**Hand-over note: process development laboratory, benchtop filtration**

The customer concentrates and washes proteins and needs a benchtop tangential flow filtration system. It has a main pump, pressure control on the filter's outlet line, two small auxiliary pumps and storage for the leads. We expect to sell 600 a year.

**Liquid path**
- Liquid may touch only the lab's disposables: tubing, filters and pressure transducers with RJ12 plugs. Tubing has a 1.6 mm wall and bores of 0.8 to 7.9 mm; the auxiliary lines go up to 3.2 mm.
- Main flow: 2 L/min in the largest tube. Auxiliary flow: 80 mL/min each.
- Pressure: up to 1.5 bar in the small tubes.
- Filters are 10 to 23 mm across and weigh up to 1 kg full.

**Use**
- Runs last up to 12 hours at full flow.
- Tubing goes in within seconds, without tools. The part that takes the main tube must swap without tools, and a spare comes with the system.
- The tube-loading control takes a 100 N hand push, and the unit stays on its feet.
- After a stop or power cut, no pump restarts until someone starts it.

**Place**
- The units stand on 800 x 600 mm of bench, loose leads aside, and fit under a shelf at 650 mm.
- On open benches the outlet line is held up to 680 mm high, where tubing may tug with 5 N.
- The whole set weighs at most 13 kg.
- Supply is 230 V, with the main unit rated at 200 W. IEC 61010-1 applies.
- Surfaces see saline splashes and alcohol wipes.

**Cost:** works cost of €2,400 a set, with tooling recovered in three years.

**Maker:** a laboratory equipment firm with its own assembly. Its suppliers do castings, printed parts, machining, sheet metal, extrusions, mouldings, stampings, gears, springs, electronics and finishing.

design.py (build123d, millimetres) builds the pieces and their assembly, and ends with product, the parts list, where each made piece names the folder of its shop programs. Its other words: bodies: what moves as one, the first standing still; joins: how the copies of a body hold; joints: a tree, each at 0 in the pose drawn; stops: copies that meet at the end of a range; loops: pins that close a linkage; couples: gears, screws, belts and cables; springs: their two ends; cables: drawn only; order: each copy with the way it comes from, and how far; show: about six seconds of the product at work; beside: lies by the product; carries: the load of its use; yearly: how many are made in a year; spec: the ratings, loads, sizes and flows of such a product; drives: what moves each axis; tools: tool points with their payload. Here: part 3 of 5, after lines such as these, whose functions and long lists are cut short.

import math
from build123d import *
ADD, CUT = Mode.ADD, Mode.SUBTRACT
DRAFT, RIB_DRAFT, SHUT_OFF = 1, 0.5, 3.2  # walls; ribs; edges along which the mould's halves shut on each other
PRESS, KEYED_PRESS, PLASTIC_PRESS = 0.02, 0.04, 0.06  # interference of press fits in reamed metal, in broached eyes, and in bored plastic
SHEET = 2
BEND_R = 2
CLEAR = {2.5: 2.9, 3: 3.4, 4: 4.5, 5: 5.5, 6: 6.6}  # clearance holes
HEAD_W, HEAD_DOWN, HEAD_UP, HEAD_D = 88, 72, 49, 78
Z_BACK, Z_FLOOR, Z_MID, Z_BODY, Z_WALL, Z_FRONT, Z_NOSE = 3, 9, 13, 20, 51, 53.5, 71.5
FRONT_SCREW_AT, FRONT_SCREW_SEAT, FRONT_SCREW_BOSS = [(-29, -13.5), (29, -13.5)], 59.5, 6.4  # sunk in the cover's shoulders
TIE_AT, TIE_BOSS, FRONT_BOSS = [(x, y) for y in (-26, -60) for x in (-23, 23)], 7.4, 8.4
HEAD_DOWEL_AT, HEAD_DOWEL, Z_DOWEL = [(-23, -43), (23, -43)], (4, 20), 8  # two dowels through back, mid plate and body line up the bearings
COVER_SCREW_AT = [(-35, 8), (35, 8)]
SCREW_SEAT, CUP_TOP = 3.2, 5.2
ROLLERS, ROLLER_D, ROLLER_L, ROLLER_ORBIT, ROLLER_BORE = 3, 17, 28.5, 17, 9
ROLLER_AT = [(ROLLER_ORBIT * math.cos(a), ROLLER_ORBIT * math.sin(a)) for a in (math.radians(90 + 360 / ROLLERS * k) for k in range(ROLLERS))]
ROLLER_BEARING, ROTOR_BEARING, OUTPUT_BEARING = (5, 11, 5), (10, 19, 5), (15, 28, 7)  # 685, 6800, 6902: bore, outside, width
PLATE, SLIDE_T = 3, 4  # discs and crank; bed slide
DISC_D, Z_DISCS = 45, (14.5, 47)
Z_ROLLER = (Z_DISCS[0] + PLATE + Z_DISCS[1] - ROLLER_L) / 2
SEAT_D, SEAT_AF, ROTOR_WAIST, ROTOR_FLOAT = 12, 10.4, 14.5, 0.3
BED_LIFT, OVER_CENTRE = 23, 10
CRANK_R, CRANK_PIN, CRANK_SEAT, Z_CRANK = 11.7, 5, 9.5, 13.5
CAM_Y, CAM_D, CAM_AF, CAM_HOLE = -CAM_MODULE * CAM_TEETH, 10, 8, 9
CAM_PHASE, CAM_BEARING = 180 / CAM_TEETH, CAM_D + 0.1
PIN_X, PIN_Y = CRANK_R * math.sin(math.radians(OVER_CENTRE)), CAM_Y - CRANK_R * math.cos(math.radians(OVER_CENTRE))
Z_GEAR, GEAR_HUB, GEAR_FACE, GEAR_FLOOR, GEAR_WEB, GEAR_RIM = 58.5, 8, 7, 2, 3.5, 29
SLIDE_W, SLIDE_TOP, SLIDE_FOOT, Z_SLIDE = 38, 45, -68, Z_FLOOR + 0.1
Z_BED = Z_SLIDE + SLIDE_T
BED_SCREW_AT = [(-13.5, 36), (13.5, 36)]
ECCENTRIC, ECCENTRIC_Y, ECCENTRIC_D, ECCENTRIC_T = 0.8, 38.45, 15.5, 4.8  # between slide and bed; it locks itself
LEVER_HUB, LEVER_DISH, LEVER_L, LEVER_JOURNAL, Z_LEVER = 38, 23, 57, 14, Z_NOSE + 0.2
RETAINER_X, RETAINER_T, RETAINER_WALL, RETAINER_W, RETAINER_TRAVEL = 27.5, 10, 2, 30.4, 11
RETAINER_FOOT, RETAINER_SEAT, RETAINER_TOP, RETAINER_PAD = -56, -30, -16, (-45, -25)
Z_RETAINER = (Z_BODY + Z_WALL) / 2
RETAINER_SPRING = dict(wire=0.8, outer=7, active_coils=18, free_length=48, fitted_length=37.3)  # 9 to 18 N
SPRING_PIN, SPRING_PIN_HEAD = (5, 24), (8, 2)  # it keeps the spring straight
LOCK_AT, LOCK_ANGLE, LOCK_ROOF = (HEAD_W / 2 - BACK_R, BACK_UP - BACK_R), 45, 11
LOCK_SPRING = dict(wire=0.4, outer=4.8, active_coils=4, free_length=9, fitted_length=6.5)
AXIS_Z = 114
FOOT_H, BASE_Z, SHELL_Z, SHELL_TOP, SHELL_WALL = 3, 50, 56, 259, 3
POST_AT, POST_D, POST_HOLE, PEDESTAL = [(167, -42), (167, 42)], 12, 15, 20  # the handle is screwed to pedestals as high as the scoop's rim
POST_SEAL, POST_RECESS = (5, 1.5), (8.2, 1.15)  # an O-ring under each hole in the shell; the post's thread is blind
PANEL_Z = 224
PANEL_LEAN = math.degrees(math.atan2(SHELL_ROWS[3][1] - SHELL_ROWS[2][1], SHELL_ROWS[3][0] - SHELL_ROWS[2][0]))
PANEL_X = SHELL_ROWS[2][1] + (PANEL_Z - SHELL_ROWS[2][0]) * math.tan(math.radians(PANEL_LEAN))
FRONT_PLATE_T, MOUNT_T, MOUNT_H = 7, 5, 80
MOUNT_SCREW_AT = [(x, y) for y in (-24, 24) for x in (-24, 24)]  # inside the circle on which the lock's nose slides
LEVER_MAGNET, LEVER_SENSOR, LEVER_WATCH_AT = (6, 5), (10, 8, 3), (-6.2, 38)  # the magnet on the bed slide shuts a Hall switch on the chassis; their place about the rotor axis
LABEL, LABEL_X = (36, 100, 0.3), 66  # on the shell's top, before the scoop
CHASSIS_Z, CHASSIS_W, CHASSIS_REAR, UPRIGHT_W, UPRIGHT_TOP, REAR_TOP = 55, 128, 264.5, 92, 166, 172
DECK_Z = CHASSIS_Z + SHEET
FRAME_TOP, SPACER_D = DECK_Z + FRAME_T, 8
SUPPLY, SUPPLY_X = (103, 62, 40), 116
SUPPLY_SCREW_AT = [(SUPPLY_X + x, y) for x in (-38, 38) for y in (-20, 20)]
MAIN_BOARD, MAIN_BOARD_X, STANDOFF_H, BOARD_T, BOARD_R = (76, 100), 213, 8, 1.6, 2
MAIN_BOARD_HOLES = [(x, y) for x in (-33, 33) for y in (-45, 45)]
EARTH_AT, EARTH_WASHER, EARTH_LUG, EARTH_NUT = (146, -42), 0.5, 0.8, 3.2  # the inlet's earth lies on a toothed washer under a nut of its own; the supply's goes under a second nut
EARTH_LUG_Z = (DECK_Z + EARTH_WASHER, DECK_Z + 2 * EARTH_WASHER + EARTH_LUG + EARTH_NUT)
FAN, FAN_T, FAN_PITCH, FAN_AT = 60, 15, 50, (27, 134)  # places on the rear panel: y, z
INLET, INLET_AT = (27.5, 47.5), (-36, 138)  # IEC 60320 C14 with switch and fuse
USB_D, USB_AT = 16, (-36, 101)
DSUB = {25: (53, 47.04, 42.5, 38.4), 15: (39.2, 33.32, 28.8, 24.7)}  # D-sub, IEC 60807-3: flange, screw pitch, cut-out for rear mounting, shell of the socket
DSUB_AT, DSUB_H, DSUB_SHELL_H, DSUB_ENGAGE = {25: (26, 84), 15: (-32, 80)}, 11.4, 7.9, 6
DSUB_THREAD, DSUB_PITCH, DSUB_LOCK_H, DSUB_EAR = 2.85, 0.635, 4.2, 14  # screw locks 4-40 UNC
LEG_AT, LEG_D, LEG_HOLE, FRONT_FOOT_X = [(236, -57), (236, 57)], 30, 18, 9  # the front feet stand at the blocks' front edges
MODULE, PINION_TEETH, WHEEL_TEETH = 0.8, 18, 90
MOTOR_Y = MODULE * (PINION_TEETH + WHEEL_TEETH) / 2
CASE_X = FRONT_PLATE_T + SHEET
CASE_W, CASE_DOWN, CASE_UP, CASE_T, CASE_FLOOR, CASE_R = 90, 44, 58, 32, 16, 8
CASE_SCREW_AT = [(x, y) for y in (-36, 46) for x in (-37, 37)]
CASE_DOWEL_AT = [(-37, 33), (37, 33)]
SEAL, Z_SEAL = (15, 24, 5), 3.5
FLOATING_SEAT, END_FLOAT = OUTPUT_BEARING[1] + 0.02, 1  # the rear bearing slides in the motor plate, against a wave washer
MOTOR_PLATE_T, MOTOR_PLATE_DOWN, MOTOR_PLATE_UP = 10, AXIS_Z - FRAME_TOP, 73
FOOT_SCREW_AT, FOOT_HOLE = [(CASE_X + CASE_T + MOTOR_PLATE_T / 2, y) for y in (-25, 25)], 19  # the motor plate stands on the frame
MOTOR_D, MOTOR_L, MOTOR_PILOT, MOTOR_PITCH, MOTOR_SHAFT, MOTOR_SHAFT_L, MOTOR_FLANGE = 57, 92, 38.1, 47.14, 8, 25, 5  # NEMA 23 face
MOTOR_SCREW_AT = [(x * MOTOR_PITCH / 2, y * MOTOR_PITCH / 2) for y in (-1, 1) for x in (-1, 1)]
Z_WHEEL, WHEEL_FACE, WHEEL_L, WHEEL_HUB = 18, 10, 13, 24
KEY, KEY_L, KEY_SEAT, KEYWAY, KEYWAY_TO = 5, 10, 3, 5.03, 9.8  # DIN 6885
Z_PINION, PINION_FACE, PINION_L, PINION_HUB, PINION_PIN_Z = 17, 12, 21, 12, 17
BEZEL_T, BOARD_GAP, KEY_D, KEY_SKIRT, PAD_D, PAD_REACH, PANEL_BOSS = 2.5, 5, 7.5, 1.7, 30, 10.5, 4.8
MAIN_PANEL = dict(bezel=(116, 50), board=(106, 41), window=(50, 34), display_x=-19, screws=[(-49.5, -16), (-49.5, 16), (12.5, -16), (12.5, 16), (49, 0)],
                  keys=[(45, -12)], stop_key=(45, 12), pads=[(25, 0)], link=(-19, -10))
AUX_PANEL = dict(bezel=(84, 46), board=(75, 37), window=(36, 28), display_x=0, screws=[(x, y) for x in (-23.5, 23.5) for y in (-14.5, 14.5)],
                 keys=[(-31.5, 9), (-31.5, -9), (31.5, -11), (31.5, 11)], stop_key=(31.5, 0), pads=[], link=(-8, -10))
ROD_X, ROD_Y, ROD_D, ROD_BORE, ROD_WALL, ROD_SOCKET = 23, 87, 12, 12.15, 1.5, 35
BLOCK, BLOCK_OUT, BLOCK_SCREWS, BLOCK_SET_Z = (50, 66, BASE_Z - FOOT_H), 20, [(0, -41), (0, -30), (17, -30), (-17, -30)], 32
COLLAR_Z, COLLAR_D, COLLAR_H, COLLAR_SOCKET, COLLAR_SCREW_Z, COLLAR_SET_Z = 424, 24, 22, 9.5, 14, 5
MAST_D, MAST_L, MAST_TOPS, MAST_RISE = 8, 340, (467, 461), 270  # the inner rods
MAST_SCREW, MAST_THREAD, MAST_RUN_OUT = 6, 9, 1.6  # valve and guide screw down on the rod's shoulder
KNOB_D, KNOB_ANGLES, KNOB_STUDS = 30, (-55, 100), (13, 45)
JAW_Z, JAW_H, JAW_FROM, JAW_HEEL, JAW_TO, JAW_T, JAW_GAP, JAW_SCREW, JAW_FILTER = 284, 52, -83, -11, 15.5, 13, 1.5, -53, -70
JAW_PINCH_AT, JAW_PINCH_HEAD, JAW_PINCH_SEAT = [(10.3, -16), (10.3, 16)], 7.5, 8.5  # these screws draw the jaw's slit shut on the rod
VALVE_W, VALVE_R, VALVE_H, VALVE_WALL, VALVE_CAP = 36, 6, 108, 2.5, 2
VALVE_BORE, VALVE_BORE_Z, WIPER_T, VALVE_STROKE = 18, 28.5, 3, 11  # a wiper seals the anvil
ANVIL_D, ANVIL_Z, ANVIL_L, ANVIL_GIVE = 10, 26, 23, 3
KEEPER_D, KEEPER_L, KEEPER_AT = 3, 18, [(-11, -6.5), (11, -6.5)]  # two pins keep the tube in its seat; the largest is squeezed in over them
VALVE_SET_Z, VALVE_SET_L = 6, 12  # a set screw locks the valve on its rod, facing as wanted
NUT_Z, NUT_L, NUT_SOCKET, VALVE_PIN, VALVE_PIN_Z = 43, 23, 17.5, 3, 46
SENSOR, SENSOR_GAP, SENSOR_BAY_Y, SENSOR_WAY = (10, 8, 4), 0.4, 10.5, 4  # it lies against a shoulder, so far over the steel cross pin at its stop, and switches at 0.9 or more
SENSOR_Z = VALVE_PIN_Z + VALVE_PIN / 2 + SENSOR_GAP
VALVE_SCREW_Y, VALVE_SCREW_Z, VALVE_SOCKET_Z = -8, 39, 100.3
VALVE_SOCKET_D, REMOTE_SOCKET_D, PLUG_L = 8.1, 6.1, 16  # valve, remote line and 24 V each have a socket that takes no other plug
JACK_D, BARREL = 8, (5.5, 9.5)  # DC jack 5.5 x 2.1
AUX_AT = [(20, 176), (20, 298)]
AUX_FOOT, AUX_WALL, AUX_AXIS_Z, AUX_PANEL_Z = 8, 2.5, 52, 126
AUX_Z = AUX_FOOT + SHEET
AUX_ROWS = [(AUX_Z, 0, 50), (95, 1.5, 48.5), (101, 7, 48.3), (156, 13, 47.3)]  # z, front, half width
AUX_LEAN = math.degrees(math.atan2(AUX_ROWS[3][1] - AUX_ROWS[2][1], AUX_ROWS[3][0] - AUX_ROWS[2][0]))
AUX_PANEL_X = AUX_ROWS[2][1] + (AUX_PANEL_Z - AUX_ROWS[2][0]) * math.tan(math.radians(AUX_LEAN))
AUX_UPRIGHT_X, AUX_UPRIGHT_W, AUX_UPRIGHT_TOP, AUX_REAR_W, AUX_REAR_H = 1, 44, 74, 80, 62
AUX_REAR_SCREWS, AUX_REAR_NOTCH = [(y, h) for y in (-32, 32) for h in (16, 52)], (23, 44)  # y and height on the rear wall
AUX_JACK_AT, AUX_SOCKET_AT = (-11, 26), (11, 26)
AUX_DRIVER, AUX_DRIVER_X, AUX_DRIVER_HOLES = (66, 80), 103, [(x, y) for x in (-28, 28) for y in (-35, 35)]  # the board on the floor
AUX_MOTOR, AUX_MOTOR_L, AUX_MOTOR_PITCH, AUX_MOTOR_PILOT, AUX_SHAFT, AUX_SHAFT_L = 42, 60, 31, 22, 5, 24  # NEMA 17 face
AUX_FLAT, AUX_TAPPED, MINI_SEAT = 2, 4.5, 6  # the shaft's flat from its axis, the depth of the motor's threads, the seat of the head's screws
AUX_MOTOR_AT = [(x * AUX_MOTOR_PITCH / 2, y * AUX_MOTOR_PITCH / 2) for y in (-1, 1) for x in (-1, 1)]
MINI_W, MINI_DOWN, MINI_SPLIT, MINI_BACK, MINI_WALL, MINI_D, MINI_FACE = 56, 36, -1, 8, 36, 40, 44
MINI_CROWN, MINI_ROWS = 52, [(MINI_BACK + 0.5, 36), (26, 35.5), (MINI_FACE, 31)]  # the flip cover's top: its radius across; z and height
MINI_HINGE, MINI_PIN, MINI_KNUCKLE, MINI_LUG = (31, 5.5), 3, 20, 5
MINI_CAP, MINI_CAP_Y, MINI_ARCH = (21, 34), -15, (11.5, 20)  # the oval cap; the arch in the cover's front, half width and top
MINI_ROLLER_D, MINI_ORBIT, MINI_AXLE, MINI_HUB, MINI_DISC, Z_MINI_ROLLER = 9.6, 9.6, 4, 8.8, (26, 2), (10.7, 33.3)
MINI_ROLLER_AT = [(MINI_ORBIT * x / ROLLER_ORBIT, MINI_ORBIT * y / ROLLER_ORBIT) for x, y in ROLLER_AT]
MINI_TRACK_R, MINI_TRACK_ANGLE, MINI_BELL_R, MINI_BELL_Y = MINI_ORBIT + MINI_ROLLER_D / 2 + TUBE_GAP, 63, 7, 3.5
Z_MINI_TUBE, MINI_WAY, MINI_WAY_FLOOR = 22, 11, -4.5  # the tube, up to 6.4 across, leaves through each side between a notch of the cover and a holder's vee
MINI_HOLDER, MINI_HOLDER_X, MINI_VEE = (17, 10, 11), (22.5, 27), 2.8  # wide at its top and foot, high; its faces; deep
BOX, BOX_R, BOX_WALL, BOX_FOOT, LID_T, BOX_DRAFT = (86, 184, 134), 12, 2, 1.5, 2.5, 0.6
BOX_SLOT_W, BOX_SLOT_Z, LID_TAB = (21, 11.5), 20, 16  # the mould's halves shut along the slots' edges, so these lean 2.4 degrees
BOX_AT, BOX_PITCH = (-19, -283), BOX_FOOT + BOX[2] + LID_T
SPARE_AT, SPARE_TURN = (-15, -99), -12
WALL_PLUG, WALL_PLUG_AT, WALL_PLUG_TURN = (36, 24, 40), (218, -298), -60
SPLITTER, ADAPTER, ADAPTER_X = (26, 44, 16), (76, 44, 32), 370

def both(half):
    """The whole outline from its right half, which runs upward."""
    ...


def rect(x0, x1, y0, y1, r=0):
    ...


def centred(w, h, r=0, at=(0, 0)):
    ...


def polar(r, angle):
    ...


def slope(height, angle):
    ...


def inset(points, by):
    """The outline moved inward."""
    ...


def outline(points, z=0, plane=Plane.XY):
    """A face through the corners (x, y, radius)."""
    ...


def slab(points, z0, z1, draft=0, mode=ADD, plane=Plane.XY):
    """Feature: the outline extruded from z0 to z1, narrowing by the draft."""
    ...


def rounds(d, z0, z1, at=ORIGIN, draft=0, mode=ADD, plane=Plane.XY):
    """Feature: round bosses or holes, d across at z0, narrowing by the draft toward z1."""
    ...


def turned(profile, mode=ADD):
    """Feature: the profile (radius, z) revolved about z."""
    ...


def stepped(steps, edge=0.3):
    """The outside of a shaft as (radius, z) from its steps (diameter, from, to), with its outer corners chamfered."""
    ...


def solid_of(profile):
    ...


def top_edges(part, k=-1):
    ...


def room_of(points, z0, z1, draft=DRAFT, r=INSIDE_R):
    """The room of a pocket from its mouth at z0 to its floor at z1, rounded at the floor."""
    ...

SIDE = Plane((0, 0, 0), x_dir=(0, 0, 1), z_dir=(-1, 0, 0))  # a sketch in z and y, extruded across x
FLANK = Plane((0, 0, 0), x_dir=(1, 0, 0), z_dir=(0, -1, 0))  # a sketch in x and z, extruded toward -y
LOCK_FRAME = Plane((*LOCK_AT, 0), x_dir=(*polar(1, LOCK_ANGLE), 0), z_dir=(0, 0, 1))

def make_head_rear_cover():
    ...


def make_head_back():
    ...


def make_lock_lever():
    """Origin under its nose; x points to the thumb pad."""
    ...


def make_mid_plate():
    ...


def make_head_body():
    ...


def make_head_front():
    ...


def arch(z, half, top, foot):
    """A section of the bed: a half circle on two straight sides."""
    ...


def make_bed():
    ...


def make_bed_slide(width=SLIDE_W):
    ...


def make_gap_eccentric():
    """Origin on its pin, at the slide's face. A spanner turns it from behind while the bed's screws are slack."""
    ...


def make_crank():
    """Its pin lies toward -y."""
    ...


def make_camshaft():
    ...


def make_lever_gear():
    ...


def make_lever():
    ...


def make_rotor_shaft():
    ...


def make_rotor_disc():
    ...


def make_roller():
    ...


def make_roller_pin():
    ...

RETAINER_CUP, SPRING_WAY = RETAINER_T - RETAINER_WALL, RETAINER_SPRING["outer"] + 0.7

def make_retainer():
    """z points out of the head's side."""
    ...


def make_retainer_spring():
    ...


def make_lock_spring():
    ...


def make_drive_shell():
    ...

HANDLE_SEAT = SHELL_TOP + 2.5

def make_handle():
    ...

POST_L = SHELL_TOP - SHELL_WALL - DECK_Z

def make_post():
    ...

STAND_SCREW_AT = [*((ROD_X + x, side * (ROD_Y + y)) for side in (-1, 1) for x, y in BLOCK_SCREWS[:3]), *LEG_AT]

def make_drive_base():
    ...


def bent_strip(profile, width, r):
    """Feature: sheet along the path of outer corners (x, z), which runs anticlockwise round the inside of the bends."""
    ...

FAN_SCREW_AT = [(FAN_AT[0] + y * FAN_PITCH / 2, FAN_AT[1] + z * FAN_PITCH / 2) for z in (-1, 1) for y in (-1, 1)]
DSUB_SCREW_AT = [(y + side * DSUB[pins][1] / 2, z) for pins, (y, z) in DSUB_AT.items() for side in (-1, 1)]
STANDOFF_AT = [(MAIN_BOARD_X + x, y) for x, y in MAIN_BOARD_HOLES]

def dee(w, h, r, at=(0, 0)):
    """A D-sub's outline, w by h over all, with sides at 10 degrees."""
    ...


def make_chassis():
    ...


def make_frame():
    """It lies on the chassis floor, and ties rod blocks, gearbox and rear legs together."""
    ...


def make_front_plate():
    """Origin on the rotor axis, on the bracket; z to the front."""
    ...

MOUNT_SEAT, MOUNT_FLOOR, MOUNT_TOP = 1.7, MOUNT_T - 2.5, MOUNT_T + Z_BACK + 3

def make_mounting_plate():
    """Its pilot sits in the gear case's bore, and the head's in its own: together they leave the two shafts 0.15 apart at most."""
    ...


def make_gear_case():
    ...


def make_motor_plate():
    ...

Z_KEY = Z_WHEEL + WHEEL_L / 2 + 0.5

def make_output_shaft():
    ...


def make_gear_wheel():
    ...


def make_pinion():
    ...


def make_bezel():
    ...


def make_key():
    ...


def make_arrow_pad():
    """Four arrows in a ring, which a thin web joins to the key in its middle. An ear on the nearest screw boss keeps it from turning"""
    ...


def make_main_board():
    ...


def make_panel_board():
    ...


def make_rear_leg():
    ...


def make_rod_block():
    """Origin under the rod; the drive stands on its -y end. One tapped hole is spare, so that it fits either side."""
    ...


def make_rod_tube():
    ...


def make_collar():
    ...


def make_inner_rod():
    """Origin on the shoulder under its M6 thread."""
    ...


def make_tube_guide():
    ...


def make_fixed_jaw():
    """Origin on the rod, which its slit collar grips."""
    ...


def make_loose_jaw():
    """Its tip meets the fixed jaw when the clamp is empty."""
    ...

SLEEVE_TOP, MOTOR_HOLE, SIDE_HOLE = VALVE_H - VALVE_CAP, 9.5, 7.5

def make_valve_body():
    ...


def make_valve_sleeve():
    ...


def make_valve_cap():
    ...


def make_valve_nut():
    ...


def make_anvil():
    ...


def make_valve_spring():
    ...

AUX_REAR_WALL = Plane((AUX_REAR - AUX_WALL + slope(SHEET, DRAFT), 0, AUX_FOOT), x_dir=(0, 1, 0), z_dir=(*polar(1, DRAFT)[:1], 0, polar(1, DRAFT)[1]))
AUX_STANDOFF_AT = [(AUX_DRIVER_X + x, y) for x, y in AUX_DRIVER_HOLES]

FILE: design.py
def make_aux_chassis():
    rear, half = AUX_REAR_WALL.origin.X, AUX_ROWS[0][2]
    with BuildPart() as p:
        bent_strip([(AUX_UPRIGHT_X, AUX_UPRIGHT_TOP + 1), (AUX_UPRIGHT_X, AUX_FOOT), (rear, AUX_FOOT), (rear - slope(AUX_REAR_H, DRAFT), AUX_FOOT + AUX_REAR_H)], 2 * half, BEND_R)
        for side in (-1, 1):  # the shell stands on the floor's edges, and the front feet under two tabs beside the upright
            slab([(x, side * y) for x, y in ((0, AUX_UPRIGHT_W / 2), (8, AUX_UPRIGHT_W / 2), (8, half + 1), (0, half + 1))], 0, 90, mode=CUT)
            slab([(x, side * y, r) for x, y, r in ((0.5, AUX_UPRIGHT_W / 2 + 3, 1), (10, AUX_UPRIGHT_W / 2 + 3, 0), (10, half, 0), (0.5, half, 6))], AUX_FOOT, AUX_Z)
            slab([(x, side * y) for x, y in ((170, AUX_REAR_W / 2), (rear - 7, AUX_REAR_W / 2), (rear - 9, half + 1), (170, half + 1))], 0, 90, mode=CUT)
        rounds(AUX_MOTOR_PILOT + 0.3, 0, 4, [(0, AUX_AXIS_Z)], mode=CUT, plane=Plane.YZ)
        rounds(CLEAR[3], 0, 4, [(y, AUX_AXIS_Z + z) for y, z in AUX_MOTOR_AT], mode=CUT, plane=Plane.YZ)
        rounds(4.2, -3, 1, AUX_REAR_SCREWS, mode=CUT, plane=AUX_REAR_WALL)
        rounds(JACK_D + 0.3, -3, 1, [AUX_JACK_AT], mode=CUT, plane=AUX_REAR_WALL)
        rounds(REMOTE_SOCKET_D, -3, 1, [AUX_SOCKET_AT], mode=CUT, plane=AUX_REAR_WALL)
        rounds(4.2, AUX_FOOT, AUX_Z, AUX_STANDOFF_AT, mode=CUT)
        with BuildSketch(Plane.XY.offset(AUX_FOOT)):  # vents
            with Locations((75, 0)), GridLocations(10, 0, 10, 1):
                SlotOverall(44, 3, 90)
        extrude(amount=SHEET, mode=CUT)
    return p.part


# ---------------------------------------------------------------- cable boxes

BOX_OUTLINE = centred(*BOX[:2], BOX_R)


def box_slots():
    top, foot = BOX_SLOT_W
    with BuildPart() as p:
        for side in (-1, 1):
            slab(both([(foot / 2, BOX_SLOT_Z, foot / 2 - 0.5), (top / 2, BOX[2] + 1, 0)]), side * (BOX[1] / 2 - 6), side * 180, plane=FLANK)
    return p.part


def make_cable_box():
    with BuildPart() as p:
        slab(BOX_OUTLINE, BOX[2], 0, BOX_DRAFT)
        fillet(top_edges(p, 0), 3)
        add(room_of(inset(BOX_OUTLINE, BOX_WALL), BOX[2], BOX_WALL, BOX_DRAFT), mode=CUT)
        add(box_slots(), mode=CUT)
    return p.part


def make_box_lid():
    lip = inset(BOX_OUTLINE, BOX_WALL + 0.3)
    with BuildPart() as p:
        slab(BOX_OUTLINE, 0, LID_T, 2)
        fillet(top_edges(p), 1.5)
        slab(lip, 0, -6, DRAFT)
        slab(inset(lip, 1.5), -6, 0, DRAFT, CUT)
        for side in (-1, 1):  # tabs close the tops of the slots
            slab(centred(BOX_SLOT_W[0] - 0.8, 2.5, at=(0, side * (BOX[1] / 2 - 1.25))), 0, -LID_TAB, 1.6)
    return p.part


# ---------------------------------------------------------------- bought parts

SCREW_HEADS = {  # across, high, drive
    ("ISO4762", 2.5): (4.5, 2.5, 2), ("ISO4762", 3): (5.5, 3, 2.5), ("ISO4762", 4): (7, 4, 3), ("ISO4762", 5): (8.5, 5, 4),
    ("ISO7045", 3): (5.6, 2.4, 0), ("ISO7045", 4): (8, 3.1, 0), ("ISO7380", 3): (5.7, 1.65, 2), ("ISO7380", 4): (7.6, 2.2, 2.5),
    ("TAPPING", 2.2): (4.2, 1.8, 0), ("TAPPING", 2.9): (5.5, 2.4, 0), ("TAPPING", 3.5): (6.6, 2.9, 0), ("ISO10642", 3): (6.7, 0, 2), ("ISO4026", 4): (0, 0, 2), ("ISO4026", 6): (0, 0, 3), ("FAN", 5): (7.5, 2, 0),
}


def make_screw(kind, d, length):
    across, high, key = SCREW_HEADS[kind, d]
    tip = [(0, -length), (d / 10, -length), (d / 2, 0.8 * d - length)] if kind == "TAPPING" else [(0, -length), (0.39 * d, -length), (d / 2, 0.11 * d - length)]
    if kind == "ISO4026":
        head = [(d / 2, 0)]
    elif kind == "ISO10642":
        head = [(d / 2, (d - across) / 2), (across / 2, 0)]
    else:
        head = [(d / 2, 0), (across / 2, 0), (across / 2, high, high * {"ISO4762": 0.1, "ISO7380": 0.85}.get(kind, 0.55))]
    with BuildPart() as p:
        turned([*tip, *head, (0, high)])
        if key:
            slab([polar(key / math.sqrt(3), 60 * k) for k in range(6)], high, high - 0.4 * d, mode=CUT)
        else:
            for size in ((0.5 * across, 0.12 * across), (0.12 * across, 0.5 * across)):
                slab(centred(*size), high, 0.4 * high, mode=CUT)
    return p.part


def make_ring(bore, outside, z0, z1):
    with BuildPart() as p:
        rounds(outside, z0, z1)
        rounds(bore, z0, z1, mode=CUT)
    return p.part


def make_bearing(bore, outside, width):
    """Inner and outer ring; the balls and seals count with the outer one."""
    inner = bore + 0.32 * (outside - bore)
    with BuildPart() as p:
        turned([(bore / 2, 0), (inner / 2, 0), *raceway(inner / 2, width), (inner / 2, width), (bore / 2, width)])
    return p.part, make_outer_ring(inner, outside, width)


def raceway(r, width):
    """The groove in which the balls hold the inner ring."""
    return [(r, width / 2 - 1), (r - 0.6, width / 2, 1.2), (r, width / 2 + 1)]


def make_outer_ring(inner, outside, width):
    shoulder, lip = (inner + outside) / 4 + 0.2, inner / 2 + 0.03
    with BuildPart() as p:
        turned([(lip, 0.3), (shoulder, 0.3), (shoulder, 0), (outside / 2, 0), (outside / 2, width), (shoulder, width), (shoulder, width - 0.3), (lip, width - 0.3), *raceway(lip, width)[::-1]])
    return p.part


def make_dowel(d, length):
    with BuildPart() as p:
        turned(solid_of(stepped([(d, 0, length)], d / 10)))
    return p.part


def make_headed_pin():
    (d, length), (head, high) = SPRING_PIN, SPRING_PIN_HEAD
    with BuildPart() as p:
        turned(solid_of(stepped([(head, -high, 0), (d, 0, length)], 0.5)))
    return p.part


def make_o_ring(bore, cord):
    with BuildPart() as p:
        Torus((bore + cord) / 2, cord / 2)
    return p.part


def make_foot(d, high):
    with BuildPart() as p:
        turned([(0, -high), (0.42 * d, -high), (d / 2, 0), (0, 0)])
    return p.part


def make_nut(d, af, high):
    with BuildPart() as p:
        slab([polar(af / math.sqrt(3), 60 * k) for k in range(6)], 0, high)
        rounds(d, 0, high, mode=CUT)
    return p.part


def make_clinch_nut():
    with BuildPart() as p:
        turned([(1.5, -0.9), (2.1, -0.9), (2.1, 0), (3.15, 0), (3.15, 1.5), (1.5, 1.5)])
    return p.part


def make_parallel_key():
    with BuildPart() as p:
        with BuildSketch():
            SlotOverall(KEY_L, KEY)
        extrude(amount=KEY)
    return p.part


def make_motor_stator():
    """z runs from the flange's face to the encoder's cap."""
    with BuildPart() as p:
        slab(centred(MOTOR_D, MOTOR_D, 4), 0, MOTOR_FLANGE)
        turned([(0, -1.6), (MOTOR_PILOT / 2, -1.6), (MOTOR_PILOT / 2, 0), (MOTOR_D / 2 - 0.1, 0), (MOTOR_D / 2 - 0.1, MOTOR_L, 2), (22, MOTOR_L), (22, MOTOR_L + 16, 2), (0, MOTOR_L + 16)])
        rounds(CLEAR[4], 0, MOTOR_FLANGE, MOTOR_SCREW_AT, mode=CUT)
        rounds(MOTOR_SHAFT + 0.1, -1.6, MOTOR_L, mode=CUT)
        rounds(28.6, 12, MOTOR_L - 14, mode=CUT)
    return p.part


def make_motor_rotor():
    with BuildPart() as p:
        rounds(MOTOR_SHAFT, -MOTOR_SHAFT_L, MOTOR_L - 0.1)
        rounds(28, 12.1, MOTOR_L - 14.1)
        rounds(2, -MOTOR_SHAFT, MOTOR_SHAFT, [(0, PINION_PIN_Z - MOTOR_SHAFT_L)], mode=CUT, plane=Plane.YZ)
    return p.part


def make_stepper(across, length, pilot, shaft, holes, d, depth):
    """z runs from its face to its back."""
    with BuildPart() as p:
        slab(centred(across, across, across / 12), 0, length)
        rounds(pilot, -1.8, 0)
        rounds(shaft + 0.1, -1.8, length - 2, mode=CUT)
        rounds(across / 2 + 0.4, 5, length - 6, mode=CUT)
        rounds(d, 0, depth, holes, mode=CUT)
    return p.part


def make_stepper_rotor(across, length, shaft, out, flat=None):
    with BuildPart() as p:
        rounds(shaft, -out, length - 2.1)
        if flat:
            slab(rect(flat, shaft, -shaft, shaft), -out, -4, mode=CUT)
        rounds(across / 2, 5.1, length - 6.1)
    return p.part


def make_block(size, r=1):
    with BuildPart() as p:
        slab(centred(*size[:2], r), 0, size[2])
    return p.part


def make_supply():
    with BuildPart() as p:
        slab(centred(*SUPPLY[:2], 1), 0, SUPPLY[2])
        slab(rect(SUPPLY[0] / 2 - 12, SUPPLY[0], -27, 27), SUPPLY[2] - 18, SUPPLY[2], mode=CUT)  # terminals
        rounds(3, 0, 6, [(x - SUPPLY_X, y) for x, y in SUPPLY_SCREW_AT], mode=CUT)
    return p.part

def make_fan():
    holes = [(y - FAN_AT[0], z - FAN_AT[1]) for y, z in FAN_SCREW_AT]
    with BuildPart() as p:
        slab(centred(FAN, FAN, 4), 0, -FAN_T)
        rounds(FAN - 3, 0, -FAN_T, mode=CUT)
        rounds(24, 0, -2)
        for size in ((FAN - 1, 3), (3, FAN - 1)):
            slab(centred(*size), 0, -2)
        rounds(3, -2, -FAN_T + 2)
        rounds(4.3, 0, -FAN_T, holes, mode=CUT)
    return p.part


def make_impeller():
    with BuildPart() as p:
        rounds(24, -2.5, -FAN_T + 0.5)
        for k in range(7):
            with Locations(Rot(0, 0, 360 / 7 * k) * Pos(19, 0, -8.5) * Rot(40, 0, 0)):
                Box(16, 13, 1)
        rounds(3.1, -2.5, -FAN_T + 1.9, mode=CUT)
    return p.part


def make_inlet():
    """Panel sockets have the panel's face at z = 0 and their bodies below."""
    w, h = INLET
    with BuildPart() as p:
        slab(centred(w, h, 1), 0, -28)
        slab(centred(w + 3.5, h + 3, 2), 0, 2)
        slab(centred(w + 1.4, 12), -SHEET, -SHEET - 3)  # snap wings
        slab(centred(23, 17, 3, (0, -13)), 2, -15, mode=CUT)
        slab(centred(19, 12, 1, (0, 15)), 2, 5)  # rocker
        slab(centred(22, 8, 1, (0, 2)), 2, 2.8)  # fuse drawer
    return p.part


def make_mains_plug():
    with BuildPart() as p:
        slab(centred(23.04, 17.04, 3), -15, 2.5)
        loft([outline(centred(25, 19, 4), 2.5), outline(centred(22, 17, 4), 24), outline(centred(10, 10, 4), 42)], ruled=True)
    return p.part


def make_wall_plug():
    """It lies on its side; the cord leaves along x."""
    w, h, length = WALL_PLUG
    with BuildPart() as p:
        loft([outline(centred(*size, r, (0, h / 2)), x, Plane.YZ) for x, size, r in ((0, (w, h), 9), (12, (w, h), 9), (26, (20, 18), 7), (length, (11, 11), 5))], ruled=True)
        rounds(4.5, 0, -18, [(-9, 8), (9, 8), (0, 17)], plane=Plane.YZ)
    return p.part


def make_adapter():
    """It lies on its side; the lead leaves along -x."""
    with BuildPart() as p:
        slab(centred(*ADAPTER[:2], 5), 0, ADAPTER[2])
        rounds(4, ADAPTER[0] / 2, ADAPTER[0] / 2 + 18, [(y, ADAPTER[2] / 2) for y in (-9.5, 9.5)], plane=Plane.YZ)
    return p.part


def make_round_socket(d, flange, back, barb=0):
    catch = [(d / 2, -SHEET - 4), (d / 2 + barb, -SHEET), (d / 2, -SHEET)] if barb else []
    with BuildPart() as p:
        turned([(0, -back), (d / 2, -back), *catch, (d / 2, 0), (flange / 2, 0), (flange / 2, 2), (d / 2 - 1, 2), (d / 2 - 1, -4), (0, -4)])
    return p.part


def make_round_plug(d):
    with BuildPart() as p:
        turned([(0, -4), (d / 2 - 1, -4), (d / 2 - 1, 2), (d / 2 + 1, 2), (d / 2 + 1, PLUG_L - 5), (2.8, PLUG_L), (0, PLUG_L)])
    return p.part


def make_jack():
    with BuildPart() as p:
        turned(solid_of([(3.25, -13), (3.25, -8), (JACK_D / 2, -8), (JACK_D / 2, 0), (5, 0), (5, 2)]))
        rounds(BARREL[0] + 0.1, 2, -8, mode=CUT)
    return p.part


def make_barrel_plug():
    d, length = BARREL
    with BuildPart() as p:
        turned(solid_of([(d / 2, 2 - length), (d / 2, 2), (4.8, 2), (4.8, PLUG_L - 5), (2.8, PLUG_L)]))
    return p.part


def make_dsub(pins):
    flange, pitch, _, shell = DSUB[pins]
    with BuildPart() as p:
        slab(centred(flange, 12.5, 1), -SHEET, -SHEET - 4)
        slab(centred(shell + 1.6, 10.5, 2), -SHEET - 4, -SHEET - 9)
        slab(dee(shell, DSUB_SHELL_H, 2.5), -SHEET, DSUB_ENGAGE - SHEET)
        rounds(DSUB_THREAD, -SHEET, -SHEET - 4, [(-pitch / 2, 0), (pitch / 2, 0)], mode=CUT)
    return p.part


def make_dsub_plug(pins):
    flange, pitch, _, shell = DSUB[pins]
    with BuildPart() as p:
        slab(inset(dee(shell, DSUB_SHELL_H, 2.5), -0.7), DSUB_LOCK_H - DSUB_ENGAGE, DSUB_LOCK_H)
        slab(centred(flange + 1, 15, 3), DSUB_LOCK_H, DSUB_EAR)
        loft([outline(centred(w, h, 3), z) for w, h, z in ((pitch - 7, 15, DSUB_EAR), (pitch - 7, 15, 24), (16, 14, 40))], ruled=True)
        slab(inset(dee(shell, DSUB_SHELL_H, 2.5), -0.1), DSUB_LOCK_H - DSUB_ENGAGE, DSUB_LOCK_H, mode=CUT)
        rounds(3.1, DSUB_LOCK_H, DSUB_EAR, [(-pitch / 2, 0), (pitch / 2, 0)], mode=CUT)
    return p.part


def make_screw_lock():
    with BuildPart() as p:
        slab([polar(4.75 / math.sqrt(3), 60 * k + 30) for k in range(6)], 0, DSUB_LOCK_H)
        rounds(DSUB_THREAD, 0, -SHEET - 4)
        rounds(DSUB_THREAD, DSUB_LOCK_H, 0.4, mode=CUT)
    return p.part


def make_thumb_screw():
    with BuildPart() as p:
        turned(solid_of(stepped([(DSUB_THREAD, 1, DSUB_EAR), (5.5, DSUB_EAR, 32)])))
    return p.part


def make_display(panel):
    w, h = panel["window"]
    with BuildPart() as p:
        slab(centred(w + 4, h + 4, 1), 0, BOARD_GAP)
        slab(centred(w - 0.4, h - 0.4, 1), BOARD_GAP, BOARD_GAP + BEZEL_T - 0.3)
    return p.part


def make_knob(stud):
    """A five-lobed hand screw; z = 0 is the face of its boss."""
    lobes = [(*polar(KNOB_D / 2 + 3 if k % 2 == 0 else KNOB_D / 2 - 5, 36 * k), 4 if k % 2 == 0 else 3) for k in range(10)]
    with BuildPart() as p:
        turned([(0, -stud), (2.4, -stud), (3, 0.6 - stud), (3, 0), (6.5, 0), (7.5, 8), (0, 8)])
        slab(lobes, 8, 18)
        fillet(top_edges(p), 1.5)
        rounds(14, 18, 16.5, mode=CUT)
    return p.part


def make_knob_cap():
    with BuildPart() as p:
        turned([(0, 16.5), (7, 16.5), (7, 19, 0.9), (0, 19)])
    return p.part


def mini_tab(grow=0):
    """The outline of a tube holder, in z and y."""
    top, foot, high = MINI_HOLDER
    return inset([(Z_MINI_TUBE + z, y, r) for z, y, r in both([(foot / 2, MINI_SPLIT - high, 3), (top / 2, MINI_SPLIT, 0)])], -grow)


def make_mini_body():
    half, (y, z) = MINI_W / 2 - 1, MINI_HINGE
    well = 2 * MINI_ORBIT + MINI_ROLLER_D + 1.8
    with BuildPart() as sides:
        slab(mini_tab(0.1), -MINI_HOLDER_X[0], -MINI_W, plane=SIDE)
        slab(rect(Z_MINI_TUBE - MINI_WAY / 2, Z_MINI_TUBE + MINI_WAY / 2, MINI_WAY_FLOOR, 10, 3), 0, -MINI_W, plane=SIDE)
        mirror(about=Plane.YZ)
    with BuildPart() as p:
        loft([outline(both([(half - taper, taper - MINI_DOWN, 14 + taper), (half - taper, 20)]), level) for level, taper in ((MINI_BACK, 0), (MINI_D, 2.5))], ruled=True)
        fillet(top_edges(p), 3.5)
        slab(rect(-MINI_W, MINI_W, MINI_SPLIT, 40), MINI_BACK, MINI_D, mode=CUT)
        rounds(well, MINI_BACK, MINI_WALL, mode=CUT)
        add(sides.part, mode=CUT)
        extrude(arch(MINI_WALL, MINI_ARCH[0] + 3, MINI_ARCH[1] + 1, MINI_SPLIT), MINI_D - MINI_WALL, dir=(0, 0, 1))  # front wall, with the rotor's outer bearing
        slab(both([(half, -MINI_DOWN, 14), (half, y - 7, 4), (MINI_KNUCKLE / 2 + MINI_LUG + 1, y - 3.5, 6)]), 3, MINI_BACK)  # back plate
        slab(centred(AUX_UPRIGHT_W, AUX_UPRIGHT_W, 3), 0, 3)
        for side in (-1, 1):  # hinge lugs and pin
            slab([(MINI_BACK, y - 5), (MINI_BACK, y + 2.5, 2.4), (3, y + 2.5, 2.4), (3, y - 5)], side * (MINI_KNUCKLE / 2 + 0.2), side * (MINI_KNUCKLE / 2 + MINI_LUG), plane=SIDE)
        rounds(MINI_PIN, -MINI_KNUCKLE / 2 - 1, MINI_KNUCKLE / 2 + 1, [(z, y)], plane=SIDE)
        rounds(MINI_HUB + 0.2, 0, MINI_D - 1, mode=CUT)
        rounds(CLEAR[3], 0, MINI_D, AUX_MOTOR_AT[:2], mode=CUT)
        rounds(6, MINI_SEAT, MINI_D, AUX_MOTOR_AT[:2], mode=CUT)
        rounds(6.4, 0, 2.6, AUX_MOTOR_AT[2:], mode=CUT)
    return p.part


def make_mini_holder():
    """The holder at the right side."""
    inner, outer = MINI_HOLDER_X
    with BuildPart() as p:
        slab(mini_tab(), -inner, -outer, plane=SIDE)
        fillet(p.faces().sort_by(Axis.X)[-1].edges(), 0.8)
        slab([(Z_MINI_TUBE, MINI_SPLIT - MINI_VEE - 0.3, 2), (Z_MINI_TUBE + MINI_WAY / 2, MINI_SPLIT), (Z_MINI_TUBE - MINI_WAY / 2, MINI_SPLIT)], -inner, -outer, mode=CUT, plane=SIDE)
    return p.part


def make_mini_cap():
    with BuildPart() as p:
        slab(centred(*MINI_CAP, MINI_CAP[0] / 2 - 0.3, (0, MINI_CAP_Y)), MINI_D, MINI_FACE + 1, 10)
        fillet(top_edges(p), 3)
    return p.part


def make_mini_cover():
    (y, z), rear, half = MINI_HINGE, MINI_ROWS[0][0], MINI_W / 2
    apex = MINI_TRACK_R / math.cos(math.radians(MINI_TRACK_ANGLE))
    bell, cheek = slope(apex - MINI_BELL_Y, 90 - MINI_TRACK_ANGLE), half - 3.5
    track = [(0, apex, MINI_TRACK_R), (-bell, MINI_BELL_Y, MINI_BELL_R), (-cheek, MINI_BELL_Y, 1), (-cheek, -10, 0), (cheek, -10, 0), (cheek, MINI_BELL_Y, 1), (bell, MINI_BELL_Y, MINI_BELL_R)]
    notch = [(Z_MINI_TUBE + u, v, r) for u, v, r in both([(MINI_WAY / 2 + 0.7, MINI_SPLIT - 2, 0), (MINI_WAY / 2 - 1.8, MINI_BELL_Y + 0.5, 4)])]
    with BuildPart() as p:
        loft([arch(level, MINI_CROWN, top, -MINI_CROWN) for level, top in MINI_ROWS])
        fillet(top_edges(p), 4)
        slab(both([(half, rear, 0), (half - 1.5, MINI_FACE + 0.5, 9)]), -MINI_SPLIT - 0.3, -60, mode=Mode.INTERSECT, plane=FLANK)
        slab(track, rear, Z_MINI_ROLLER[1] + 0.7, mode=CUT)
        slab(notch, -MINI_W, MINI_W, mode=CUT, plane=SIDE)
        extrude(arch(Z_MINI_ROLLER[1] + 0.7, MINI_ARCH[0] + 4, MINI_ARCH[1] + 1.5, -10), MINI_D - Z_MINI_ROLLER[1] - 0.4, dir=(0, 0, 1), mode=CUT)
        extrude(arch(MINI_D, *MINI_ARCH, -10), MINI_FACE - MINI_D, dir=(0, 0, 1), mode=CUT)
        slab(rect(z - 2.8, rear + 4, y - 2.8, y + 2.8, 2.7), -MINI_KNUCKLE / 2, MINI_KNUCKLE / 2, plane=SIDE)  # knuckle
        rounds(MINI_PIN + 0.1, -half, half, [(z, y)], mode=CUT, plane=SIDE)
    return p.part


def make_mini_rotor():
    (disc, thick), (rear, front) = MINI_DISC, Z_MINI_ROLLER
    with BuildPart() as p:
        rounds(MINI_HUB, 2.5, MINI_D - 1.1)
        for face, way in ((rear - 0.1, -1), (front + 0.1, 1)):
            rounds(disc, face, face + way * thick)
        rounds(MINI_AXLE, rear - thick, front + thick, MINI_ROLLER_AT)
        rounds(AUX_SHAFT + 0.03, 2.5, AUX_SHAFT_L, mode=CUT)
        slab(rect(-AUX_SHAFT / 2 - 0.5, -AUX_FLAT - 0.02, -2, 2), 2.5, AUX_SHAFT_L)  # takes the flat of the motor's shaft
    return p.part


def make_mini_roller():
    with BuildPart() as p:
        turned(solid_of(stepped([(MINI_ROLLER_D, *Z_MINI_ROLLER)])))
        rounds(MINI_AXLE + 0.05, *Z_MINI_ROLLER, mode=CUT)
    return p.part


# ---------------------------------------------------------------- places


def facing(x, y, z, lean=0):
    """A frame whose z points to the front, with y up."""
    return Location(Plane((x, y, z), x_dir=(0, -1, 0), z_dir=(-math.cos(math.radians(lean)), 0, math.sin(math.radians(lean)))))


def rearward(x, y, z):
    return Location(Plane((x, y, z), x_dir=(0, 1, 0), z_dir=(1, 0, 0)))


OVER = Rot(180, 0, 0)
HEADS = [facing(-MOUNT_T, 0, AXIS_Z), Pos(*SPARE_AT) * Rot(0, 0, SPARE_TURN) * facing(0, 0, HEAD_DOWN)]
CAMS = [h * Pos(0, CAM_Y) for h in HEADS]
ROLLER_PLACES = [h * Pos(*at) for h in HEADS for at in ROLLER_AT]
RETAINERS = [h * Pos(0, 0, Z_RETAINER) * Rot(0, side * 90, 0) * Pos(0, 0, RETAINER_X) for h in HEADS for side in (1, -1)]
RETAINER_SPRING_AT = Pos(0, RETAINER_SEAT - 0.04 - RETAINER_SPRING["fitted_length"], RETAINER_CUP / 2) * Rot(-90, 0, 0)
LOCKS = [h * Location(LOCK_FRAME) for h in HEADS]
GEARBOX, REAR = rearward(CASE_X, 0, AXIS_Z), rearward(CHASSIS_REAR, 0, 0)
MOTOR = GEARBOX * Pos(0, MOTOR_Y, CASE_T + MOTOR_PLATE_T)
PINION_PHASE = Rot(0, 0, 180 / PINION_TEETH)
MOUNT = facing(0, 0, AXIS_Z)
MAIN_BOARD_PLACE = Pos(MAIN_BOARD_X, 0, CHASSIS_Z + STANDOFF_H)
PANEL = facing(PANEL_X, 0, PANEL_Z, PANEL_LEAN)
RODS = [Pos(ROD_X, -ROD_Y), Pos(ROD_X, ROD_Y)]
BLOCKS = [rod * Pos(0, 0, FOOT_H) * Rot(0, 0, turn) for rod, turn in zip(RODS, (180, 0))]
COLLARS = [rod * Pos(0, 0, COLLAR_Z) * Rot(0, 0, turn) for rod, turn in zip(RODS, KNOB_ANGLES)]
MASTS = [rod * Pos(0, 0, top) for rod, top in zip(RODS, MAST_TOPS)]
VALVE = MASTS[0]
JAWS = RODS[0] * Pos(0, 0, JAW_Z + JAW_H / 2)
KNOBS = [*(c * Pos(MAST_D / 2 + KNOB_STUDS[0], 0, COLLAR_SCREW_Z) * Rot(0, 90, 0) for c in COLLARS), JAWS * Pos(JAW_SCREW, -JAW_T, 0) * Rot(90, 0, 0)]
VALVE_SOCKET = VALVE * Pos(0, VALVE_W / 2, VALVE_SOCKET_Z) * Rot(-90, 0, 0)
AUXES = [Pos(*at) for at in AUX_AT]
AUX_PANELS = [a * facing(AUX_PANEL_X, 0, AUX_PANEL_Z, AUX_LEAN) for a in AUXES]
AUX_REARS = [a * Location(AUX_REAR_WALL) for a in AUXES]
AUX_MOTORS = [a * rearward(AUX_UPRIGHT_X + SHEET, 0, AUX_AXIS_Z) for a in AUXES]
MINIS = [a * facing(AUX_UPRIGHT_X, 0, AUX_AXIS_Z) for a in AUXES]
PANELS = [(PANEL, MAIN_PANEL), *((place, AUX_PANEL) for place in AUX_PANELS)]
BOXES = [Pos(*BOX_AT, BOX_FOOT + k * BOX_PITCH) for k in range(2)]
BOX_FEET = [(x * (BOX[0] / 2 - 14), y * (BOX[1] / 2 - 14)) for x in (-1, 1) for y in (-1, 1)]
SPLITTERS = [BOXES[0] * Pos(x, y, BOX_WALL) for x, y in ((-12, 10), (20, -8))]
ADAPTERS = [Pos(ADAPTER_X, y - 25) for _, y in AUX_AT]
WALL_PLUG_PLACE = Pos(*WALL_PLUG_AT) * Rot(0, 0, WALL_PLUG_TURN)
AUX_JACKS, AUX_SOCKETS = ([r * Pos(*at) for r in AUX_REARS] for at in (AUX_JACK_AT, AUX_SOCKET_AT))
AUX_DRIVERS = [a * Pos(AUX_DRIVER_X, 0, AUX_FOOT + STANDOFF_H) for a in AUXES]

if __name__ == "__main__":
    small_inner, small_outer = make_bearing(*ROLLER_BEARING)
    rotor_inner, rotor_outer = make_bearing(*ROTOR_BEARING)
    output_inner, output_outer = make_bearing(*OUTPUT_BEARING)
    roller_bearings = [r * Pos(0, 0, z) for r in ROLLER_PLACES for z in (Z_ROLLER, Z_ROLLER + ROLLER_L - ROLLER_BEARING[2])]
    rotor_bearings = [h * Pos(0, 0, z) for h in HEADS for z in (Z_FLOOR - ROTOR_BEARING[2], Z_WALL + ROTOR_FLOAT)]
    output_bearings = [GEARBOX * Pos(0, 0, z) for z in (CASE_FLOOR - OUTPUT_BEARING[2], CASE_T)]
    key, gear, knob, short_screw = make_key(), make_lever_gear(), make_knob(KNOB_STUDS[0]), make_screw("ISO7380", 3, 6)
    standoff = make_ring(3, 4.2, 0, STANDOFF_H)

    def copies(piece, places):
        return [place * piece for place in places]

    assembly = Compound(children=[
        make_chassis(),  # Chassis-1
        make_drive_base(),  # Drive base-1
        make_drive_shell(),  # Drive shell-1
        make_handle(),  # Handle-1
        *copies(make_post(), [Pos(*at, DECK_Z) for at in POST_AT]),  # Post
        *copies(make_screw("ISO7380", 4, 12), [Pos(*at, CHASSIS_Z) * OVER for at in POST_AT]),  # Post screw
        *copies(make_o_ring(*POST_SEAL), [Pos(*at, DECK_Z + POST_L - POST_RECESS[1] / 2) for at in POST_AT]),  # Post seal
        *copies(make_screw("ISO7045", 4, 16), [Pos(*at, HANDLE_SEAT) for at in POST_AT]),  # Handle screw
        Pos(LABEL_X, 0, SHELL_TOP) * make_block(LABEL, 3),  # Warning label-1
        facing(FRONT_PLATE_T, 0, AXIS_Z) * Pos(*LEVER_WATCH_AT) * make_block(LEVER_SENSOR),  # Lever sensor-1
        *copies(make_rod_block(), BLOCKS),  # Rod block
        *copies(make_rear_leg(), [Pos(*at, FOOT_H) for at in LEG_AT]),  # Rear leg
        *copies(make_foot(20, FOOT_H), [Pos(*at, FOOT_H) for at in ((FRONT_FOOT_X, -ROD_Y), (FRONT_FOOT_X, ROD_Y), *LEG_AT)]),  # Drive foot
        Pos(0, 0, DECK_Z) * make_frame(),  # Frame-1
        *copies(make_ring(5.3, SPACER_D, BASE_Z, CHASSIS_Z), [Pos(*at) for at in STAND_SCREW_AT]),  # Spacer sleeve
        *copies(make_screw("ISO4762", 5, 25), [*(Pos(*at, FRAME_TOP) for at in STAND_SCREW_AT), *(Pos(*at, CHASSIS_Z) * OVER for at in FOOT_SCREW_AT)]),  # Stand screw
        facing(FRONT_PLATE_T, 0, AXIS_Z) * make_front_plate(),  # Front plate-1
        MOUNT * make_mounting_plate(),  # Mounting plate-1
        *copies(make_screw("ISO7045", 4, 20), [MOUNT * Pos(*at, MOUNT_SEAT) for at in MOUNT_SCREW_AT]),  # Mounting screw
        GEARBOX * make_gear_case(),  # Gear case-1
        *copies(make_screw("ISO7380", 4, 12), [GEARBOX * Pos(*at, -SHEET) * OVER for at in CASE_SCREW_AT]),  # Case screw
        GEARBOX * Pos(0, 0, CASE_T) * make_motor_plate(),  # Motor plate-1
        *copies(make_screw("ISO4762", 4, 20), [GEARBOX * Pos(*at, CASE_T + MOTOR_PLATE_T) for at in CASE_SCREW_AT]),  # Plate screw
        *copies(make_dowel(4, 12), [GEARBOX * Pos(*at, CASE_T - 7) for at in CASE_DOWEL_AT]),  # Case dowel
        GEARBOX * make_ring(SEAL[0], SEAL[1] + PRESS, Z_SEAL, Z_SEAL + SEAL[2]),  # Shaft seal-1
        *copies(output_inner, output_bearings),  # Output bearing inner
        *copies(output_outer, output_bearings),  # Output bearing outer
        GEARBOX * Pos(0, 0, CASE_T + OUTPUT_BEARING[2]) * make_ring(22, 27.5, 0, END_FLOAT),  # Preload washer-1
        GEARBOX * make_output_shaft(),  # Output shaft-1
        GEARBOX * Pos(OUTPUT_BEARING[0] / 2 - KEY_SEAT, 0, Z_KEY) * Rot(0, 90, 0) * make_parallel_key(),  # Parallel key-1
        GEARBOX * Pos(0, 0, Z_WHEEL) * make_gear_wheel(),  # Gear wheel-1
        GEARBOX * make_ring(15.1, 21, Z_WHEEL + WHEEL_L, CASE_T),  # Shim ring-1
        GEARBOX * Pos(0, MOTOR_Y, Z_PINION) * PINION_PHASE * make_pinion(),  # Pinion-1
        GEARBOX * Pos(0, MOTOR_Y, Z_PINION + PINION_PIN_Z) * PINION_PHASE * Rot(0, 90, 0) * Pos(0, 0, -6) * make_dowel(2, 12),  # Pinion pin-1
        MOTOR * make_motor_stator(),  # Motor stator-1
        MOTOR * PINION_PHASE * make_motor_rotor(),  # Motor rotor-1
        *copies(make_screw("ISO4762", 4, 12), [MOTOR * Pos(*at, MOTOR_FLANGE) for at in MOTOR_SCREW_AT]),  # Motor screw
        Pos(SUPPLY_X, 0, DECK_Z) * make_supply(),  # Power supply-1
        *copies(standoff, [Pos(*at, CHASSIS_Z) for at in STANDOFF_AT]),  # Standoff
        MAIN_BOARD_PLACE * make_main_board(),  # Main board-1
        *copies(short_screw, [Pos(*at, CHASSIS_Z) * OVER for at in SUPPLY_SCREW_AT]),  # Supply screw
        *copies(short_screw, [MAIN_BOARD_PLACE * Pos(*at, BOARD_T) for at in MAIN_BOARD_HOLES]),  # Main board screw
        Pos(*EARTH_AT, CHASSIS_Z) * make_dowel(4, 15),  # Earth stud-1
        *copies(make_ring(4.3, 8, 0, EARTH_LUG), [Pos(*EARTH_AT, z) for z in EARTH_LUG_Z]),  # Earth lug
        *copies(make_ring(4.3, 8, 0, EARTH_WASHER), [Pos(*EARTH_AT, z) for z in (DECK_Z, *(z + EARTH_LUG for z in EARTH_LUG_Z))]),  # Earth washer
        *copies(make_nut(4, 7, EARTH_NUT), [Pos(*EARTH_AT, z + EARTH_LUG + EARTH_WASHER) for z in EARTH_LUG_Z]),  # Earth nut
        REAR * Pos(*FAN_AT, -SHEET) * make_fan(),  # Fan frame-1
        REAR * Pos(*FAN_AT, -SHEET) * make_impeller(),  # Fan impeller-1
        *copies(make_screw("FAN", 5, 12), [REAR * Pos(*at) for at in FAN_SCREW_AT]),  # Fan screw
        REAR * Pos(*INLET_AT) * make_inlet(),  # Mains inlet-1
        REAR * Pos(INLET_AT[0], INLET_AT[1] - 13) * make_mains_plug(),  # Mains plug-1
        REAR * Pos(*USB_AT) * make_round_socket(USB_D, USB_D + 3, 18, 0.6),  # USB socket-1
        REAR * Pos(*DSUB_AT[25]) * make_dsub(25),  # Auxiliary socket-1
        REAR * Pos(*DSUB_AT[15]) * make_dsub(15),  # Transducer socket-1
        *copies(make_screw_lock(), [REAR * Pos(*at) for at in DSUB_SCREW_AT]),  # Screw lock
        REAR * Pos(*DSUB_AT[25]) * make_dsub_plug(25),  # Auxiliary plug-1
        REAR * Pos(*DSUB_AT[15]) * make_dsub_plug(15),  # Transducer plug-1
        *copies(make_thumb_screw(), [REAR * Pos(*at) for at in DSUB_SCREW_AT]),  # Thumb screw
        PANEL * make_bezel(),  # Bezel-1
        PANEL * Pos(0, 0, -BOARD_GAP - BOARD_T) * make_panel_board(),  # Panel board-1
        PANEL * Pos(MAIN_PANEL["display_x"], 0, -BOARD_GAP) * make_display(MAIN_PANEL),  # Display-1
        *copies(key, [place * Pos(*at, -BOARD_GAP) for place, panel in PANELS for at in panel["keys"]]),  # Key
        *copies(key, [place * Pos(*panel["stop_key"], -BOARD_GAP) for place, panel in PANELS]),  # Stop key
        PANEL * Pos(*MAIN_PANEL["pads"][0], -BOARD_GAP) * make_arrow_pad(),  # Arrow pad-1
        *copies(make_screw("TAPPING", 2.2, 6.5), [place * Pos(*at, -BOARD_GAP - BOARD_T) * OVER for place, panel in PANELS for at in panel["screws"]]),  # Panel screw
        *copies(make_head_rear_cover(), HEADS),  # Head rear cover
        *copies(make_head_back(), HEADS),  # Head back
        *copies(make_mid_plate(), HEADS),  # Mid plate
        *copies(make_head_body(), HEADS),  # Head body
        *copies(make_head_front(), HEADS),  # Head front
        *copies(make_dowel(*HEAD_DOWEL), [h * Pos(*at, Z_DOWEL) for h in HEADS for at in HEAD_DOWEL_AT]),  # Head dowel
        *copies(make_ring(3, 4.04, 0, -5.7), [h * Pos(*at, Z_FRONT) * OVER for h in HEADS for at in TIE_AT]),  # Head insert
        *copies(make_screw("ISO4762", 3, 55), [h * Pos(*at, SCREW_SEAT) * OVER for h in HEADS for at in TIE_AT]),  # Tie screw
        *copies(make_screw("TAPPING", 2.9, 9.5), [h * Pos(*at, SCREW_SEAT) * OVER for h in HEADS for at in COVER_SCREW_AT]),  # Cover screw
        *copies(make_screw("TAPPING", 2.9, 9.5), [h * Pos(*at, FRONT_SCREW_SEAT) for h in HEADS for at in FRONT_SCREW_AT]),  # Front screw
        *copies(make_lock_lever(), LOCKS),  # Lock lever
        *copies(make_lock_spring(), [h * Pos(*LOCK_AT, LOCK_ROOF - LOCK_SPRING["fitted_length"]) for h in HEADS]),  # Lock spring
        *copies(make_rotor_shaft(), HEADS),  # Rotor shaft
        *copies(make_rotor_disc(), [h * Pos(0, 0, z) for h in HEADS for z in Z_DISCS]),  # Rotor disc
        *copies(rotor_inner, rotor_bearings),  # Rotor bearing inner
        *copies(rotor_outer, rotor_bearings),  # Rotor bearing outer
        *copies(make_roller_pin(), [r * Pos(0, 0, Z_DISCS[0]) for r in ROLLER_PLACES]),  # Roller pin
        *copies(make_roller(), [r * Pos(0, 0, Z_ROLLER) for r in ROLLER_PLACES]),  # Roller
        *copies(small_inner, roller_bearings),  # Roller bearing inner
        *copies(small_outer, roller_bearings),  # Roller bearing outer
        *copies(make_bed(), HEADS),  # Tube bed
        *copies(make_bed_slide(), [h * Pos(0, 0, Z_SLIDE) for h in HEADS]),  # Bed slide
        *copies(make_gap_eccentric(), [h * Pos(ECCENTRIC, ECCENTRIC_Y, Z_BED) for h in HEADS]),  # Gap eccentric
        *copies(make_screw("TAPPING", 3.5, 16), [h * Pos(*at, Z_SLIDE) * OVER for h in HEADS for at in BED_SCREW_AT]),  # Bed screw
        *copies(make_dowel(*LEVER_MAGNET), [h * Pos(*LEVER_WATCH_AT, Z_SLIDE - LEVER_MAGNET[1]) for h in HEADS]),  # Bed magnet
        *copies(make_camshaft(), [c * Rot(0, 0, CAM_PHASE) for c in CAMS]),  # Camshaft
        *copies(make_crank(), [c * Pos(0, 0, Z_CRANK) * Rot(0, 0, OVER_CENTRE) for c in CAMS]),  # Crank
        *copies(make_dowel(CRANK_PIN, 6), [h * Pos(PIN_X, PIN_Y, Z_CRANK + PLATE - 6) for h in HEADS]),  # Crank pin
        *copies(gear, [c * Rot(0, 0, CAM_PHASE) * Pos(0, 0, Z_GEAR + GEAR_HUB) * Rot(0, 180, 0) for c in CAMS]),  # Cam gear

        *copies(short_screw, [c * Pos(0, 0, Z_GEAR + GEAR_HUB) for c in CAMS]),  # Cam screw
        *copies(gear, [h * Pos(0, 0, Z_GEAR) for h in HEADS]),  # Lever gear
        *copies(make_ring(LEVER_JOURNAL + 0.4, 19, Z_GEAR + GEAR_HUB, Z_GEAR + GEAR_HUB + 0.5), HEADS),  # Wave washer
        *copies(make_lever(), HEADS),  # Loading lever
        *copies(make_screw("TAPPING", 2.9, 9.5), [h * Pos(0, 0, Z_GEAR) * OVER for h in HEADS]),  # Lever screw
        *copies(make_retainer(), RETAINERS),  # Tube retainer
        *copies(make_retainer_spring(), [r * RETAINER_SPRING_AT for r in RETAINERS]),  # Retainer spring
        *copies(make_headed_pin(), [r * RETAINER_SPRING_AT for r in RETAINERS]),  # Spring pin
        *copies(make_rod_tube(), [rod * Pos(0, 0, BASE_Z - ROD_SOCKET) for rod in RODS]),  # Rod tube
        *copies(make_screw("ISO4026", 6, 12), [b * Pos(0, ROD_D / 2 + 12, BLOCK_SET_Z) * Rot(-90, 0, 0) for b in BLOCKS]),  # Rod set screw
        *copies(make_collar(), COLLARS),  # Collar
        *copies(make_screw("ISO4026", 4, 6), [c * Pos(-ROD_D / 2 - 6, 0, COLLAR_SET_Z) * Rot(0, -90, 0) for c in COLLARS]),  # Collar set screw
        *copies(make_inner_rod(), MASTS),  # Inner rod
        *copies(knob, KNOBS[:2]),  # Collar knob
        KNOBS[2] * make_knob(KNOB_STUDS[1]),  # Clamp knob-1
        *copies(make_knob_cap(), KNOBS),  # Knob cap
        MASTS[1] * make_tube_guide(),  # Tube guide-1
        JAWS * make_fixed_jaw(),  # Fixed jaw-1
        JAWS * make_loose_jaw(),  # Loose jaw-1
        *copies(make_screw("ISO4762", 4, 20), [JAWS * Pos(x, -JAW_PINCH_SEAT, z) * Rot(90, 0, 0) for x, z in JAW_PINCH_AT]),  # Jaw screw
        VALVE * make_valve_body(),  # Valve body-1
        VALVE * make_valve_sleeve(),  # Valve sleeve-1
        VALVE * Pos(0, 0, SLEEVE_TOP) * make_valve_cap(),  # Valve cap-1
        *copies(make_screw("ISO10642", 3, 6), [VALVE * Pos(side * (VALVE_W / 2 - 0.05), VALVE_SCREW_Y, VALVE_SCREW_Z) * Rot(0, side * 90, 0) for side in (-1, 1)]),  # Sleeve screw
        VALVE * make_ring(ANVIL_D, VALVE_BORE + PRESS, VALVE_BORE_Z, VALVE_BORE_Z + WIPER_T),  # Anvil wiper-1
        VALVE * Pos(0, 0, NUT_Z) * make_valve_nut(),  # Valve nut-1
        VALVE * Pos(0, 0, ANVIL_Z) * make_anvil(),  # Anvil-1
        VALVE * Pos(0, 0, ANVIL_Z + ANVIL_L) * make_valve_spring(),  # Valve spring-1
        VALVE * Pos(0, -7.2, VALVE_PIN_Z) * Rot(-90, 0, 0) * make_dowel(VALVE_PIN, 22),  # Valve pin-1
        *copies(make_dowel(KEEPER_D, KEEPER_L), [VALVE * Pos(*at) for at in KEEPER_AT]),  # Keeper pin
        VALVE * Pos(-MAST_SCREW / 2 - VALVE_SET_L, 0, VALVE_SET_Z) * Rot(0, -90, 0) * make_screw("ISO4026", 4, VALVE_SET_L),  # Valve set screw-1
        VALVE * Pos(0, SENSOR_BAY_Y, SENSOR_Z + SENSOR[1] / 2) * Rot(-90, 0, 0) * make_block(SENSOR, 2),  # Home sensor-1
